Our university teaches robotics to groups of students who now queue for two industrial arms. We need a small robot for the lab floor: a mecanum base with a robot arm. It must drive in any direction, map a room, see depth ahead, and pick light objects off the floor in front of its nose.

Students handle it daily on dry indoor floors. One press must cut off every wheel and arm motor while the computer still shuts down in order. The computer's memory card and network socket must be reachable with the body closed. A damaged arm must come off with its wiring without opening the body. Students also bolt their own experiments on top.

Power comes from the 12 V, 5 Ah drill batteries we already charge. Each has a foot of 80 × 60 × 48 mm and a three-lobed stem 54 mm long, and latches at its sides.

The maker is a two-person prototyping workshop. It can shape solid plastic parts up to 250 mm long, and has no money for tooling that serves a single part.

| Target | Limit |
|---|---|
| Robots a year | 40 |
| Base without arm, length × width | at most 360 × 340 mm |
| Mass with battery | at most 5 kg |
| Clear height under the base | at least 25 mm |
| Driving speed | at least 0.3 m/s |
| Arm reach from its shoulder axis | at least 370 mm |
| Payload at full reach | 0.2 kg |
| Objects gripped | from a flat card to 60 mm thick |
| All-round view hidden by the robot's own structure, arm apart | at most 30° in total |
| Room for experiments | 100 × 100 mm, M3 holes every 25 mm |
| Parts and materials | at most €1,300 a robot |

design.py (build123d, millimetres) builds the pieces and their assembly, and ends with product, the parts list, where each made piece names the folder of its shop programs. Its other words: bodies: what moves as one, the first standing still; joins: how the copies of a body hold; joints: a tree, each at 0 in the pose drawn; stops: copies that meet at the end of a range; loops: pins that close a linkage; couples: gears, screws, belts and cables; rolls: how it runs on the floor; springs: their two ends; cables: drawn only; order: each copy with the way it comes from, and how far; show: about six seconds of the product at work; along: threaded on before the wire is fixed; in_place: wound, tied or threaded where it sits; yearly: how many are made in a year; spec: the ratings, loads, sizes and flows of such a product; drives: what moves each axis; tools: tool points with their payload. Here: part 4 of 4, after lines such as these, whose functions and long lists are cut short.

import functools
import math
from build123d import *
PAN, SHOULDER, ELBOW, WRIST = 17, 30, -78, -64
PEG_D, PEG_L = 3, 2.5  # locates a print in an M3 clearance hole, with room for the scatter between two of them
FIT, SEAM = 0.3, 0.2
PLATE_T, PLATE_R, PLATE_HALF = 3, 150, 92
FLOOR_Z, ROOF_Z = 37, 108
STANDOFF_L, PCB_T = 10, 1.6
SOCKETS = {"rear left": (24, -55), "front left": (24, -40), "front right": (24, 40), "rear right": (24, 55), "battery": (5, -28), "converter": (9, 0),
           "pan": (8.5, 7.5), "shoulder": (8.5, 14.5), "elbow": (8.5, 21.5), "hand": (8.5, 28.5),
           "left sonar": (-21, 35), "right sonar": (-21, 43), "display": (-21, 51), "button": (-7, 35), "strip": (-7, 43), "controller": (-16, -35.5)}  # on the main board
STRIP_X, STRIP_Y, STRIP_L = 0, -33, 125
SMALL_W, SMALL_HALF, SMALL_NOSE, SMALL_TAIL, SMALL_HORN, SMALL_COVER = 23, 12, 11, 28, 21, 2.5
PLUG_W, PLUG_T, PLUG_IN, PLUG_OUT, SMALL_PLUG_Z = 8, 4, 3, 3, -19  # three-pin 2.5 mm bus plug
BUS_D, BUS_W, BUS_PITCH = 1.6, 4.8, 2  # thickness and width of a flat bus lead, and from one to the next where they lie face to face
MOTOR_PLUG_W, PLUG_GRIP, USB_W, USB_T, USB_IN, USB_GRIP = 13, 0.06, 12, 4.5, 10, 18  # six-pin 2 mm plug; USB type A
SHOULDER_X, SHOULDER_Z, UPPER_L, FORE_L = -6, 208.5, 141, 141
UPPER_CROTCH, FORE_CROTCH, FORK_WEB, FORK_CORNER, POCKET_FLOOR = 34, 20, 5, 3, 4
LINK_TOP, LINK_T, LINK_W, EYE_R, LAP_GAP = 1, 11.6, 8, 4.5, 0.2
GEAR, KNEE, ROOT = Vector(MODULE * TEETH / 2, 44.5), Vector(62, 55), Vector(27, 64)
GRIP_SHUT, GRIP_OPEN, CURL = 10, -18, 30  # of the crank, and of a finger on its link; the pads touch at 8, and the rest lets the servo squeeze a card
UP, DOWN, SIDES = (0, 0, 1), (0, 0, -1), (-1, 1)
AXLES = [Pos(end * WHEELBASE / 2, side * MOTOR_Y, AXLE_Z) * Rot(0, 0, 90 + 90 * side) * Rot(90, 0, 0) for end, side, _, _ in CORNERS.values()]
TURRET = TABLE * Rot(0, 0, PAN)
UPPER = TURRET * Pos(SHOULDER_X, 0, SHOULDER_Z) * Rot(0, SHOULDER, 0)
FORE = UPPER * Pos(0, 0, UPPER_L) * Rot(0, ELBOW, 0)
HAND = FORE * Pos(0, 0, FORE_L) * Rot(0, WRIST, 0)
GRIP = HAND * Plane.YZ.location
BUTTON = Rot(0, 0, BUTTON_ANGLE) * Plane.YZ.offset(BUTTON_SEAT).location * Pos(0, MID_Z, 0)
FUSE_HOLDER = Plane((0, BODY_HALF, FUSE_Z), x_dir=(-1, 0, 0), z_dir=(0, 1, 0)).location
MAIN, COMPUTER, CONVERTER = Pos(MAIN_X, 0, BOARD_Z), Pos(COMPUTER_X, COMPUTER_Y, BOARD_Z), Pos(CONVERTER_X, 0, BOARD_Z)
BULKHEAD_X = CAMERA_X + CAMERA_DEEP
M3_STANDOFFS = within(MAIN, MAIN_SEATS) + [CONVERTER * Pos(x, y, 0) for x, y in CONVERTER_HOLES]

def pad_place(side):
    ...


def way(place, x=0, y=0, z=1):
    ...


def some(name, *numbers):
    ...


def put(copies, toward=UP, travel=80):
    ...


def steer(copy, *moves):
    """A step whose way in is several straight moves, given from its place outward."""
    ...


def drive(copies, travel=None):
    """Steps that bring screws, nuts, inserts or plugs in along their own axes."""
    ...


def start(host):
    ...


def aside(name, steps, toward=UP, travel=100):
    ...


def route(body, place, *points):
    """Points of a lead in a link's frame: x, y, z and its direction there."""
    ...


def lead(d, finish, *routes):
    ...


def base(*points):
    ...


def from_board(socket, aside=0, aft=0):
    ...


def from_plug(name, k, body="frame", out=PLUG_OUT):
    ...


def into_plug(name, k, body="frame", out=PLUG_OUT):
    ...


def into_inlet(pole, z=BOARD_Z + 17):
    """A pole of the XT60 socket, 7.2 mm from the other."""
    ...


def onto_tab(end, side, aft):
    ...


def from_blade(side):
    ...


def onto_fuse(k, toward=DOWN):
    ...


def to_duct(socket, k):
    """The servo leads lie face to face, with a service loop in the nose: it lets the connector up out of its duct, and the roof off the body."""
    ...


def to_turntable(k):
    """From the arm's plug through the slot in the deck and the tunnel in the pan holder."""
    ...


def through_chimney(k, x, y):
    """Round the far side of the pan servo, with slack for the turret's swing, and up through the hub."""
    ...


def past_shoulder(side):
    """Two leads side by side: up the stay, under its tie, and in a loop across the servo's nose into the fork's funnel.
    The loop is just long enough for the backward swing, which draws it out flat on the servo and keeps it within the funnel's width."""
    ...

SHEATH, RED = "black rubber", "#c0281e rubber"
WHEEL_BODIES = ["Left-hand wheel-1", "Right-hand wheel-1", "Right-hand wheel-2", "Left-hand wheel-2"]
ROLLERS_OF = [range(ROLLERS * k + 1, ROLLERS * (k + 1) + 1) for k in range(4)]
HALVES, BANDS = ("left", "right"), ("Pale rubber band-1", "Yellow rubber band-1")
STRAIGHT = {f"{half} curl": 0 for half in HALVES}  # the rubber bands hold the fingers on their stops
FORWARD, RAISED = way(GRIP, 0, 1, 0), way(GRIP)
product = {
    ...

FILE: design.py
    # Supply rails
    #   12 V, 25 A: battery, blades, a blade fuse in the right panel, and 2.5 mm2 leads to the XT60 socket. All peaks together are 4 x 3.5 + 10.5 + 2 = 26.5 A, which that fuse carries; all steady ratings are 13 A.
    #   12 V for the drives: two P-MOSFETs whose gates go through the power button. With the button out all drives are dead at once; no joint has a brake.
    #     Four servo leads, each behind its own 3 A resettable fuse: pan 1.5 A, shoulder 3 A, elbow 3 A, wrist with gripper 3 A at stall. LED strip: 0.5 A fuse.
    #   12 V for the logic, 3 A: a third P-MOSFET. The button sets a latch, which holds both switches through any reset or upload. The controller reads button and battery
    #     on one input, and clears the latch by a pulse of 0.1 s once the computer has shut down: after the button, a command or a flat battery.
    #   5 V, 5 A: step-down converter, by a USB-C plug to the computer and through its USB ports for the lidar (0.25 A) and the depth camera (0.5 A).
    #   5 V, 1 A: regulator on the main board, for the controller module and the ultrasonic modules.
    #   3.3 V, 0.3 A: a second regulator on the main board, for encoders, inertial sensor, display and the servo line's buffers.
    # Drivers, inputs and leads
    #   Wheel motors: a DRV8874 bridge each (6 A, 0.2 ohm), limited to 3.5 A; two 0.5 mm2 cores from a 5 A Micro-Fit plug, soldered to the motor's tabs.
    #   Hall encoders: a four-wire lead each, from the same plug to the 2 mm socket on the motor, read by two controller inputs.
    #   Servos: bridge and potentiometer in each case; flat three-wire leads (0.33 mm2: 12 V, ground, half-duplex serial data) with 3 A plugs. Only the gripper is chained, from the wrist.
    #     The 5 V data line meets the controller through two tri-state buffers. All four leads part at one twelve-way connector under the deck.
    #   Ultrasonic modules: a shared trigger output and an echo input each. Display: I2C. LED strip: 12 V and one data output. Power button: two wires to the gates.
    #   Controller module, lidar and depth camera: a USB lead each to the computer.
    # The leads end in keyed plugs on the main board (XT60, Micro-Fit, 5264, XH, PH, micro USB), are pushed onto the fuse holder's tabs, and are soldered to the blades, the button and the strip; only the wires are drawn there
    "cables": [
        # The battery leads and the lidar's are long enough to be plugged with their panel or the roof lifted off
        lead(3.5, RED, from_blade(1), base((36, 44, 90, -1, 1, 0), (12, 58, 80, -2, 1, -3)), onto_fuse(0)),
        lead(3.5, RED, onto_fuse(1, UP), base((-4.5, 62, 70, 0, -1, 3), (4, 38, 78, 1, -4, 0), (14, 0, 79.5, 1, -4, 0), (24, -22, 79, 2, -2, -1)), into_inlet(-1)),
        lead(3.5, SHEATH, from_blade(-1), base((44, -40, 85, 0, -3, 1), (42, -50, 95, -1, 0, 3), (39, -39, 104, -1, 8, 0)), into_inlet(1, 92), into_inlet(1)),
        *[cable for half, side, k in zip(HALVES, SIDES, (1, 3)) for cable in (
            lead(3, SHEATH, from_board(f"front {half}", -1.5 * side), base((40, side * 39, 67, -1, 0, 0), (-42, side * 37, 72, -9, -side, 1), (-69, side * 30, 86, -9, -2 * side, 0)), into_plug("Motor plug", k)),
            lead(1.6, RED, from_board(f"front {half}", -4.5 * side, -1.5), base((38, side * 33, 67, -1, 0, 0), (-42, side * 31, 70, -9, -side, 1), (-60, side * 28, 80, -9, -2 * side, 0)), onto_tab(-1, side, 1)),
            lead(1.6, SHEATH, from_board(f"front {half}", -4.5 * side, 1.5), base((36, side * 35, 73, -1, 0, 0), (-42, side * 33, 78, -9, -side, 2), (-76, side * 30, 92, -9, -2 * side, 0)), onto_tab(-1, side, -1)),
            lead(3, SHEATH, from_board(f"rear {half}", 1.5 * side), base((66, side * 42, 90, 1, -side, 0)), into_plug("Motor plug", k + 1)),
            lead(1.6, RED, from_board(f"rear {half}", -3 * side, -1.5), base((57, side * 42, 80, 1, -3 * side, 0)), onto_tab(1, side, -1)),
            lead(1.6, SHEATH, from_board(f"rear {half}", -3 * side, 1.5), base((74, side * 46, 84, 3, -2 * side, 0)), onto_tab(1, side, 1)))],
        lead(3, RED, from_board("converter"), base((27, 0, 67, -1, 0, 0), (-54, 4, 71, -1, 0, 0)), route("frame", CONVERTER, (20.5, 1.5, PCB_T + 9, *DOWN))),
        lead(3, RED, route("frame", CONVERTER, (-20.5, -1.5, PCB_T + 9, *UP)), base((-92, 8, 76, 2, 1, 0), (-56, 20, 64, 3, 2, 0), (-42, 25, 64, 3, 2, 0), (-22, 58, 68, 1, 4, 1), (-18, 72, 71, 0, 1, 0), (-17, 82, 60.5, *DOWN)), into_plug("Power plug", 1, out=USB_GRIP)),
        lead(3.5, SHEATH, from_plug("USB plug", 1, out=USB_GRIP), base((-52, -68, 72, -1, 0, 4), (-68, -66, 86, -3, 1, 1), (-100, -36, 94, -2, 3, 0), (-114, -6, 87, -2, 2, -1), (BULKHEAD_X, 0, 84, -1, 0, 0))),
        lead(3.5, SHEATH, from_plug("USB plug", 2, out=USB_GRIP), base((-26, -76, 68, 1, -1, 1), (8, -85, 78, 1, 0, 0), (30, -66, 84, 0, 1, 0), (12, -49, 84, -1, 0, 0), (-15, -64, 89, 0, -3, 1),
                                                                       (-1, -79, 97, 1, 0, 0), (12, -64, 98, -1, 9, 0)), into_plug("Sensor plug", 1)),
        lead(3.5, SHEATH, from_plug("USB plug", 3, out=USB_GRIP), base((-32, -68, 53, 0, -1, 0), (-8, -86, 54, 1, 0, 0)), route("frame", MAIN * Pos(*SOCKETS["controller"]), (0, -26.5, PCB_T + 5, 0, 1, 0))),
        lead(2.5, SHEATH, from_board("left sonar"), base((24, 38, 96, 3, -1, 1), (58, 14, 103, 1, -2, 0), (80, -40, 100, 1, -1, -1), (99, -55, 78, 3, 0, -2)), into_plug("Header plug", 1)),
        lead(2.5, SHEATH, from_board("right sonar"), base((28, 49, 94, 3, 1, 1), (78, 56, 95, 3, 0, -1), (99, 56, 78, 3, 0, -2)), into_plug("Header plug", 2)),
        lead(2.5, SHEATH, from_board("display"), base((7, 52, 76, *UP), (2, 68, 92, -1, 6, 1)), into_plug("Display plug", 1)),
        *[lead(1.5, SHEATH, from_board("button", 0, side), base((34, 50 - side, 84, 1, 2, 1), (70, 66 - side, 88, 1, 0, 0), (92, 65 - side, 80, 2, 0, -1)), route("frame", BUTTON, (-4 * side, 0, -32, *UP))) for side in SIDES],
        *[lead(1.2, finish, from_board("strip", 0, k), route("frame", Pos(k, 0), (17, 30, 66, -1, -3, 0), (6, -6, 65.5, -1, -4, 0), (0, -32, 62, -1, -4, -2), (-2, -42, 50, -1, -1, -3), (-10, -48, 36, -1, 0, -3), (-12, -42, 31, 0, 1, 0)),
               route("frame", Pos(0, -k), (STRIP_X, STRIP_Y, FLOOR_Z - PLATE_T - 0.7, 1, 0, 0))) for k, finish in ((-1.5, RED), (0, "green rubber"), (1.5, SHEATH))],
        *[lead(BUS_D, SHEATH, to_duct(socket, k)) for k, socket in enumerate(("pan", "shoulder", "elbow", "hand"))],
        # Each arm lead has a loop that lasts its joint's whole swing. Three more lie behind the pan servo's, so that no plug carries over 3 A
        lead(BUS_D, SHEATH, to_turntable(0), base((-63, 27, 143, 3, 0, 2), (-50, 9, 153, 0, -3, 1)), into_plug("Bus plug", 1)),
        lead(BUS_D, SHEATH, to_turntable(1), through_chimney(0, 0, -3), route("turret", TURRET, (-26, -6, 198, -3, -2, 6), (-26, -10, 206, 2, -1, 3)), into_plug("Bus plug", 2, "turret")),
        lead(BUS_D, SHEATH, to_turntable(2), through_chimney(1, -3.5, 1), past_shoulder(-1), route("upper arm", UPPER, (0, 0, UPPER_L - 50, *UP)), into_plug("Bus plug", 3, "upper arm")),
        lead(BUS_D, SHEATH, to_turntable(3), through_chimney(2, -1, 3.5), past_shoulder(1),
             route("upper arm", UPPER, (-2.5, 1.5, 92, *UP), (-7, 4, 104, -5, 3, 6), (-13, 7.5, 108.6, -6, 3.5, 1), (-23, 12, 111, -6, 1, 2), (-32, 10, 120, 0, -1, 3), (-27, 0, 128, 1, -3, 0), (-19, -15, 129, 1, -1, 1)),
             route("forearm", FORE, (0, -13, 12.5, 1, 2, 0), (2, 0, FORE_CROTCH + 2, 0, 1, 3), *[(0, 3 * (-1) ** k, FORE_CROTCH + 18 + 16 * k, *UP) for k in range(4)]), into_plug("Bus plug", 5, "forearm")),
        lead(BUS_D, SHEATH, from_plug("Bus plug", 4, "forearm"), route("forearm", FORE, (1, -23, 121, 0, -4, -1), (4, -31, 106, *DOWN), (-12, -25, 94, -3, 1, 0), (-26, -18, 112, *UP)),
             route("hand", HAND, (-14, -16.5, 16, 1, 0, 0), (14, -16.5, 16, 1, 0, 0), (32, -21, 22, 2, 0, 1), (42, -11, 35, 1, 4, 4), (SMALL_HORN + SMALL_HALF + LINK_TOP + PLUG_OUT, -GEAR.X - SMALL_PLUG_Z, GEAR.Y, -2, 2, 1))),
    ],
    "order": [  # the leads are threaded through slots, chimney and limbs as these go on, and plugged in then
        {"put": ["Bottom plate-1"]},
        put(some("Standoff", *range(1, len(M3_STANDOFFS) + 1)) + some("Small standoff", 1, 2, 3, 4)), *drive(some("Standoff nut") + some("Small standoff nut")),
        put(["Main board-1", "Computer-1", "Converter-1"]), *drive(some("Board screw") + some("Computer screw")),
        put("LED strip-1", DOWN, 20),
        *[step for k, axle in enumerate(AXLES, 1) for step in aside(f"drive {k}", [
            *start(f"Motor bracket-{k}"), put([f"Gearmotor-{k}", f"Gearmotor shaft-{k}"], way(axle, z=-1), 40), *drive(some("Motor screw", *range(4 * k - 3, 4 * k + 1))),
            put(f"Wheel coupling-{k}", way(axle), 30), *drive(some("Set screw", k))])],
        *drive(some("Bracket screw")),
        *aside("nose", [*start("Front panel-1"), put("Depth camera-1", (-1, 0, 0), 50), *drive(some("Camera screw"))]),
        *aside("battery bay", [*start("Battery panel-1"), *aside("connector", [
            {"put": ["Battery connector-1"]}, put(some("Battery contact", 1, 2), (-1, 0, 0), 25), put("Contact cover-1", (-1, 0, 0), 10), *drive(some("Tapping screw"), 20)], (-1, 0, 0), 20), *drive(some("Connector screw"))]),
        *aside("left corner", [*start("Left corner panel-1"), put("Ultrasonic module-1", (-1, 0, 0), 30), *drive(some("Module screw", 1, 2))]),
        *aside("right corner", [*start("Right corner panel-1"), put("Ultrasonic module-2", (-1, 0, 0), 30), *drive(some("Module screw", 3, 4)),
                                put(["Power switch-1", "Power button-1"], way(BUTTON), 45), put("Switch nut-1", way(BUTTON, z=-1), 45)]),
        {"group": "left side", "steps": start("Side panel-1")}, steer("@left side", (0, 0, PEG_L + FIT), (0, -70, 0)),
        {"group": "right side", "steps": [*start("Display panel-1"), put("Display-1", (0, -1, 0), 30), *drive(some("Module screw", 5, 6, 7, 8)),
                                          put("Fuse holder-1", way(FUSE_HOLDER), 30), *drive(some("Fuse holder screw"))]}, steer("@right side", (0, 0, PEG_L + FIT), (0, 70, 0)),
        *drive(some("Floor screw")), *drive(some("Tie screw")), *drive(some("Motor plug") + some("Header plug") + some("Display plug")), *drive(some("USB plug"), 15), *drive(some("Power plug")),
        *aside("cap", [{"put": ["Front cap-1"]}, *drive(some("Short insert"))]),
        *aside("roof", [{"put": ["Top plate-1"]}, put(some("Deck spacer", 1, 2, 3, 4)), *drive(some("Spacer screw")),
                        *aside("lidar", [*start("Lidar cradle-1"), put("Lidar-1"), *drive(some("Lidar screw"))], DOWN, 60), *drive(some("Cradle screw")), *drive(some("Sensor plug"))]),
        *drive(some("Roof screw")), *drive(some("Nose screw")), *drive(some("Cap screw")),
        put("Cable duct-1", UP, 20), *aside("arm connector", [{"put": ["Arm socket-1"]}, *drive(some("Arm plug"))], UP, 30),
        *aside("deck", [
            {"put": ["Deck-1"]}, put(some("Turntable post", 1, 2, 3)), *drive(some("Post screw")),
            *aside("pan drive", [*start("Pan holder-1"), put(["Small servo-1", "Pan servo horn-1"]), *drive(some("Pan case screw")), *drive(some("Bus plug", 1))]),
            put("Fixed ring-1"),
            *aside("bearing", [{"put": ["Turning disc-1"]}, *drive(some("Clinch nut")), put("Turntable hub-1"), put(["Bearing outer ring-1", "Bearing inner ring-1", "Bearing balls-1"])]),
            put("Fixed ring-2"), *drive(some("Ring screw")), *drive(some("Pan horn screw")), *drive(some("Holder screw"))]),  # horn and holder are tightened where the bearing has centred them
        *drive(some("Deck screw")),
        *aside("shoulder seat", [*start("Shoulder bracket-1"), put("Turning disc-2", DOWN, 20), *drive(some("Seat screw"))]), *drive(some("Disc screw")),
        put(["Shoulder servo-1", "Shoulder servo middle case-1", "Shoulder servo horn-1", "Shoulder servo idler-1"]), *drive(some("Shoulder case screw")), *drive(some("Bus plug", 2)),
        {"put": ["Cable tie-1"], "in_place": "tied"}, put("Upper arm-1", way(UPPER)), *drive(some("Shoulder horn screw")),
        *aside("elbow drive", [{"put": ["Elbow servo-1", "Elbow servo middle case-1", "Elbow servo horn-1", "Elbow servo idler-1"]}, *drive(some("Bus plug", 3))], way(UPPER)),
        *drive(some("Elbow case screw")),
        put("Forearm-1", way(FORE)), *drive(some("Elbow horn screw")),
        *aside("wrist drive", [{"put": ["Small servo-2", "Small servo horn-1", "Small servo idler-1"]}, *drive(some("Bus plug", 5))], way(FORE)),
        *drive(some("Wrist case screw")), *drive(some("Bus plug", 4), 15),
        *aside("gripper", [
            *start("Wrist bracket-1"), put("Camera bracket-1", FORWARD, 20), *aside("palm", start("Gripper frame-1"), FORWARD, 20), *drive(some("Frame screw")),
            put(["Small servo-3", "Small servo horn-2"], RAISED, 40), *drive(some("Gripper case screw")), *drive(some("Bus plug", 6)),
            *aside("idler", [{"put": ["Idle crank-1"]}, put("Gear sleeve-1", RAISED, 15)], way(GRIP, 1, 0, 0)), *drive(some("Gear pivot screw")), put("Drive crank-1", way(GRIP, -1, 0, 0)), *drive(some("Crank screw")),
            # The bands go over the frame's bosses slack, and are stretched over the heel sleeves last
            *[steer(band, -5 * Vector(RAISED), 60 * Vector(FORWARD)) for band in BANDS],
            put(some("Inner link", 1, 2), FORWARD, 30), put(some("Root sleeve", 1, 2), RAISED, 30), *drive(some("Root pivot screw")), *drive(some("Lock nut", 1, 2)),
            put(["Left finger-1", "Right finger-1"], way(GRIP, z=-1), 30), *[put(f"Finger pad-{k}", way(pad_place(side)), 8) for k, side in enumerate(SIDES, 1)],
            put("Outer link-1", way(GRIP, -1, 0, 0), 40), put("Outer link-2", way(GRIP, 1, 0, 0), 40),
            put(some("Pivot sleeve", 1, 2, 3, 4) + some("Heel sleeve", 1, 2), RAISED, 20), put(some("Heel washer", 1, 2), RAISED, 15),
            *drive(some("Knee pivot screw") + some("Knuckle pivot screw") + some("Heel pivot screw")), *drive(some("Lock nut", 3, 4, 5, 6, 7, 8))], FORWARD),
        *drive(some("Wrist horn screw")),
        *[put([WHEEL_BODIES[k], f"Wheel centre-{k + 1}", *some("Roller core", *numbers), *some("Roller tread", *numbers)], way(AXLES[k]), 50) for k, numbers in enumerate(ROLLERS_OF)],
        *drive(some("Wheel screw")),
        *drive(some("Fuse"), 20), put("Battery-1", (1, 0, 0), 120),
    ],
    "show": [
        {"move": {"roll": 200, "grip": GRIP_OPEN, **STRAIGHT}, "seconds": 1.2},
        {"move": {"pan": -PAN, "shoulder": -105, "elbow": 15, "wrist": 32}, "seconds": 1.4},
        {"move": {"grip": GRIP_SHUT - 5, **STRAIGHT}, "seconds": 0.6},
        {"move": {"pan": -95, "shoulder": -40, "elbow": 25, "wrist": 10}, "seconds": 1.4},
        {"move": {"grip": GRIP_OPEN, **STRAIGHT}, "seconds": 0.5},
        {"move": {"roll": 0, "pan": 0, "shoulder": 0, "elbow": 0, "wrist": 0, "grip": 0, **STRAIGHT}, "seconds": 1.4},
    ],
    "spec": {"grams": 4200, "volts": 12},
}
